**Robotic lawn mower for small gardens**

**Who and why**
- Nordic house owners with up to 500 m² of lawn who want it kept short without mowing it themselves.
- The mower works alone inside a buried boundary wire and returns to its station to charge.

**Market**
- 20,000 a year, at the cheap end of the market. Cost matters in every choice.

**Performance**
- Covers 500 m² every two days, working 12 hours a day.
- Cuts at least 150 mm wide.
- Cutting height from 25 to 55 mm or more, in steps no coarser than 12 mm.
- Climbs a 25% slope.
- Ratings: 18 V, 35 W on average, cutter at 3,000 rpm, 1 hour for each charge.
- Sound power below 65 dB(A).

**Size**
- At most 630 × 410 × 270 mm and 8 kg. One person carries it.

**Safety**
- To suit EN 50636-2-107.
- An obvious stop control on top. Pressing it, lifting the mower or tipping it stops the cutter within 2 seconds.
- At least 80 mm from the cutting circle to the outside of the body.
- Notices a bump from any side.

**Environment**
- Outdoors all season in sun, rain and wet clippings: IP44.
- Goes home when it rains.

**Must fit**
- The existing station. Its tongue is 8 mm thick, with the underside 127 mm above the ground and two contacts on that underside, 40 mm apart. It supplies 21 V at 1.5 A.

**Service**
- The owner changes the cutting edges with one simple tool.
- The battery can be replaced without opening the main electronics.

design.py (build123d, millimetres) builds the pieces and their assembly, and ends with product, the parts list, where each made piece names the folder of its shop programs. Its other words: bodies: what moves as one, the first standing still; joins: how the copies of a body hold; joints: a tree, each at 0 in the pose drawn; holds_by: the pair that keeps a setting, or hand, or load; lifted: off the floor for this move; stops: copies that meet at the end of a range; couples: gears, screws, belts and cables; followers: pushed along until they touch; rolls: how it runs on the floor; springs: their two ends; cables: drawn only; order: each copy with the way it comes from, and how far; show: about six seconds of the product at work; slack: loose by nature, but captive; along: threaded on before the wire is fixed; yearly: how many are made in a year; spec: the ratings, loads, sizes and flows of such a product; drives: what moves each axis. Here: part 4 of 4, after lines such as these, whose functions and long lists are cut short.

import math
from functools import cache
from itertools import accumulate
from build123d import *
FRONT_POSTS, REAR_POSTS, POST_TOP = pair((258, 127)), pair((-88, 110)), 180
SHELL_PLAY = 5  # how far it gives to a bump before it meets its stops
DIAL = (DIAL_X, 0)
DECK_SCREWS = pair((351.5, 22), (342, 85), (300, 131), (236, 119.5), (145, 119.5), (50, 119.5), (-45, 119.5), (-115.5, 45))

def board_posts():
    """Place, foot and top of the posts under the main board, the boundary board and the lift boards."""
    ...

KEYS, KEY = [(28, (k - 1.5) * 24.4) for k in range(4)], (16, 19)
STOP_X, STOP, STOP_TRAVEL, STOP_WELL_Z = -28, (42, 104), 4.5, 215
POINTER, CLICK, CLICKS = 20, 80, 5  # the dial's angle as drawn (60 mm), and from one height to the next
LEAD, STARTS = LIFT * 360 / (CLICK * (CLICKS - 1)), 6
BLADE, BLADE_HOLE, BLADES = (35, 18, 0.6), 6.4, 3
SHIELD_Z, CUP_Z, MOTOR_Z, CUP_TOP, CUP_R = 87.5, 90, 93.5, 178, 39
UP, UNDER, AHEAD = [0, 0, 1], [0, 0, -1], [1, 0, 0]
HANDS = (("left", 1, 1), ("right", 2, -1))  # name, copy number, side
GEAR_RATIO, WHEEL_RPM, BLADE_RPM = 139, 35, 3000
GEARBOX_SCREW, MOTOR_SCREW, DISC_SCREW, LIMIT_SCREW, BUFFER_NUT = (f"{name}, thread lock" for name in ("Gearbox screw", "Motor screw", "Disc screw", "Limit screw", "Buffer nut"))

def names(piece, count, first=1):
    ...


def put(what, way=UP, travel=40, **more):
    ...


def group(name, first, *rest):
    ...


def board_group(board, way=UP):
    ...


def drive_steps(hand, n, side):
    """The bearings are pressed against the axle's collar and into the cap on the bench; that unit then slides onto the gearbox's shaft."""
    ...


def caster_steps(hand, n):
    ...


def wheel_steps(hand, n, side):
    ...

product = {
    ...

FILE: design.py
    "order": [
        # The battery lead and the charging lead pass their bare holes, plugs and all; the slit grommets are then closed round them
        {"put": ["Chassis tub-1"]}, put("Vent membrane-1", UP, 60), put("Grommet-1", UNDER, 90), put("Grommet-2", AHEAD, 45),
        put("Bellows-1", UP, 70), group("guide", "Guide drum-1", put(names("Guide rod", 2), UP, 25)), put("@guide", UP, 60), put(names("Guide screw", 4), UP, 60),
        group("cup", "Motor cup-1", put("Spindle seal-1", UNDER, 15), put(names("Motor O-ring", 4), UP, 95), put(["Blade motor stator-1", "Blade motor rotor-1"], UP, 120)), put("@cup", UP, 150),
        put("Blade shield-1", UNDER), put(names("Motor spacer", 4), UNDER, 45), put("Motor plate-1", UNDER), put(names(MOTOR_SCREW, 4), UNDER, 30), put("Lift nut-1"), put(names("Nut screw", 4), UP, 30), put("Height sleeve-1", UP, 70, lead=LEAD, at=[*DIAL, CUP_TOP]),
        *[step for hand, n, side in HANDS for step in drive_steps(hand, n, side) + caster_steps(hand, n)],
        board_group("Main board-1"), put("@Main board-1"), board_group("Boundary board-1"), put("@Boundary board-1", UP, 50),
        *[step for board in names("Lift board", 2) for step in (board_group(board), put(f"@{board}"))], put(names("Board screw", len(board_posts())), UP, 50),
        group("contacts", "Contact holder-1", put(names("Charging contact", 2)), put(names("Ring terminal", 2)), put(names("Contact screw", 2))), put("@contacts", UNDER), put(names("Holder screw", 2), UNDER, 30),
        board_group("Display board-1", UNDER), board_group("Bump board-1", UNDER), board_group("Bump board-2", UNDER),
        group("yoke", "Stop yoke-1", put(names("Stop magnet", 2), UP, 15)),
        group("deck", "Control deck-1", put("Display window-1", UP, 10), put("Key overlay-1", UP, 10), put(names("Key top", len(KEYS)), UP, 10), put("Scale ring-1", UP, 10), put(names("Rain pin", 2), UP, 20),
              put("Lamp socket-1", UP), put("Lamp socket nut-1", UNDER, 30),
              put("Keypad-1", UNDER, 75), put("@Display board-1", UNDER, 65), put("@Bump board-1", UNDER, 50), put("@Bump board-2", UNDER, 50), put(names("Deck board screw", 9), UNDER, 70),
              put(names("Stop O-ring", 2), UP, 20), put(names("Gland washer", 2), UP, 20), put(names("Stop spring", 2), UP, 20), put("Stop button-1", UP, 30), put("@yoke", UNDER, 60), put(names("Stop screw", 2), UNDER, 75)),
        # All leads are laid and plugged in before the deck closes
        put("Perimeter seal-1", UP, 90), put("@deck", UP, 90), put(names("Deck screw", len(DECK_SCREWS)), UP, 70),
        put("Dial O-ring-1", UP, 20), put("Detent spring-1", UP, 30), put("Detent plunger-1", UP, 20), put("Height dial-1", UP, 25), put("Dial screw-1", UP, 25), put("Dial label-1", UP, 10),
        group("bezel", "Light bezel-1", put("LED strip-1", AHEAD, 15), put("Light strip-1", AHEAD, 15)), group("cover", "Top cover-1", put("Bump magnet-1", UNDER, 30), put(names("Shell insert", 2), UNDER, 20)),
        group("shell", "Shell body-1", put(names("Shell insert", 4, 3), UNDER, 140), put("Bump magnet-2", UNDER, 160), put("Nose band-1", [1, 0, 1], 40), put("@bezel", UP, 20), put("@cover", UP, 70), put(names("Cover screw", 12), UNDER, 170),
              *[put([f"Shell buffer {part}-{k}" for part in ("lower plate", "rubber", "upper plate")], UNDER, 140) for k in range(1, 5)], put("Bumper-1", UNDER, 90), put(names("Bumper screw", 4), UNDER, 120)),
        {"put": ["@shell"], "path": [[0, 0, 20], [10, 0, 0], [0, 0, 190]]},
        # With the casters swung aside, a socket reaches the front nuts straight from below
        *[{"put": [f"{piece}-{k}"], "path": [[0, 0, -14], [-25, math.copysign(15, y), 0], [0, 0, -135]]} for k, (_, y) in enumerate(FRONT_POSTS, 1) for piece in ("Buffer washer", BUFFER_NUT)],
        put(names("Buffer washer", 2, 3), UNDER, 150), put(names(BUFFER_NUT, 2, 3), UNDER, 150), put(names("Limit washer", 2), UNDER, 150), put(names(LIMIT_SCREW, 2), UNDER, 150),
        *[step for hand in HANDS for step in wheel_steps(*hand)],
        put("Blade hub-1", UNDER, 25), put("Spindle washer-1", UNDER, 15), put(f"{DISC_SCREW}-4", UNDER, 20),
        group("disc", "Blade disc-1", put(names("Disc insert", BLADES), UNDER, 12), put(names("Blade", BLADES), UNDER, 10), put(names("Blade screw", BLADES), UNDER, 15)),  # with thread lock
        put("@disc", UNDER, 20), put(names(DISC_SCREW, 3), UNDER, 20),
        group("pack", "Battery-1", put("Battery pad-1", UP, 10)), put("@pack", UNDER, 90), put("Battery strap-1", UNDER, 15), put(names("Strap screw", 2), UNDER, 30),
        put("Hatch gasket-1", UNDER, 10), put("Battery hatch-1", UNDER, 15), put(names("Hatch screw", 4), UNDER, 25),
    ],
    "show": [
        {"move": {"height dial": 3 * CLICK}, "seconds": 1.2},
        {"light": True, "seconds": 0.2},
        {"move": {"roll": 500, "blade spindle": -2880}, "seconds": 2.6, "steady": True},
        {"move": {"bump": -SHELL_PLAY}, "seconds": 0.2}, {"move": {"bump": 0}, "seconds": 0.2},
        {"move": {"left wheel": 90, "right wheel": -90, "left swivel": 110, "right swivel": -105, "blade spindle": -3960}, "seconds": 1.2, "steady": True},
        {"move": {"stop": STOP_TRAVEL}, "seconds": 0.3}, {"move": {"stop": 0}, "seconds": 0.3},
    ],
    "spec": {"size": [570, 360, 250], "grams": 7200, "volts": 18, "watts": 35, "ip": 44, "run_hours": 1, "use": "outdoor", "rpm": BLADE_RPM},
}
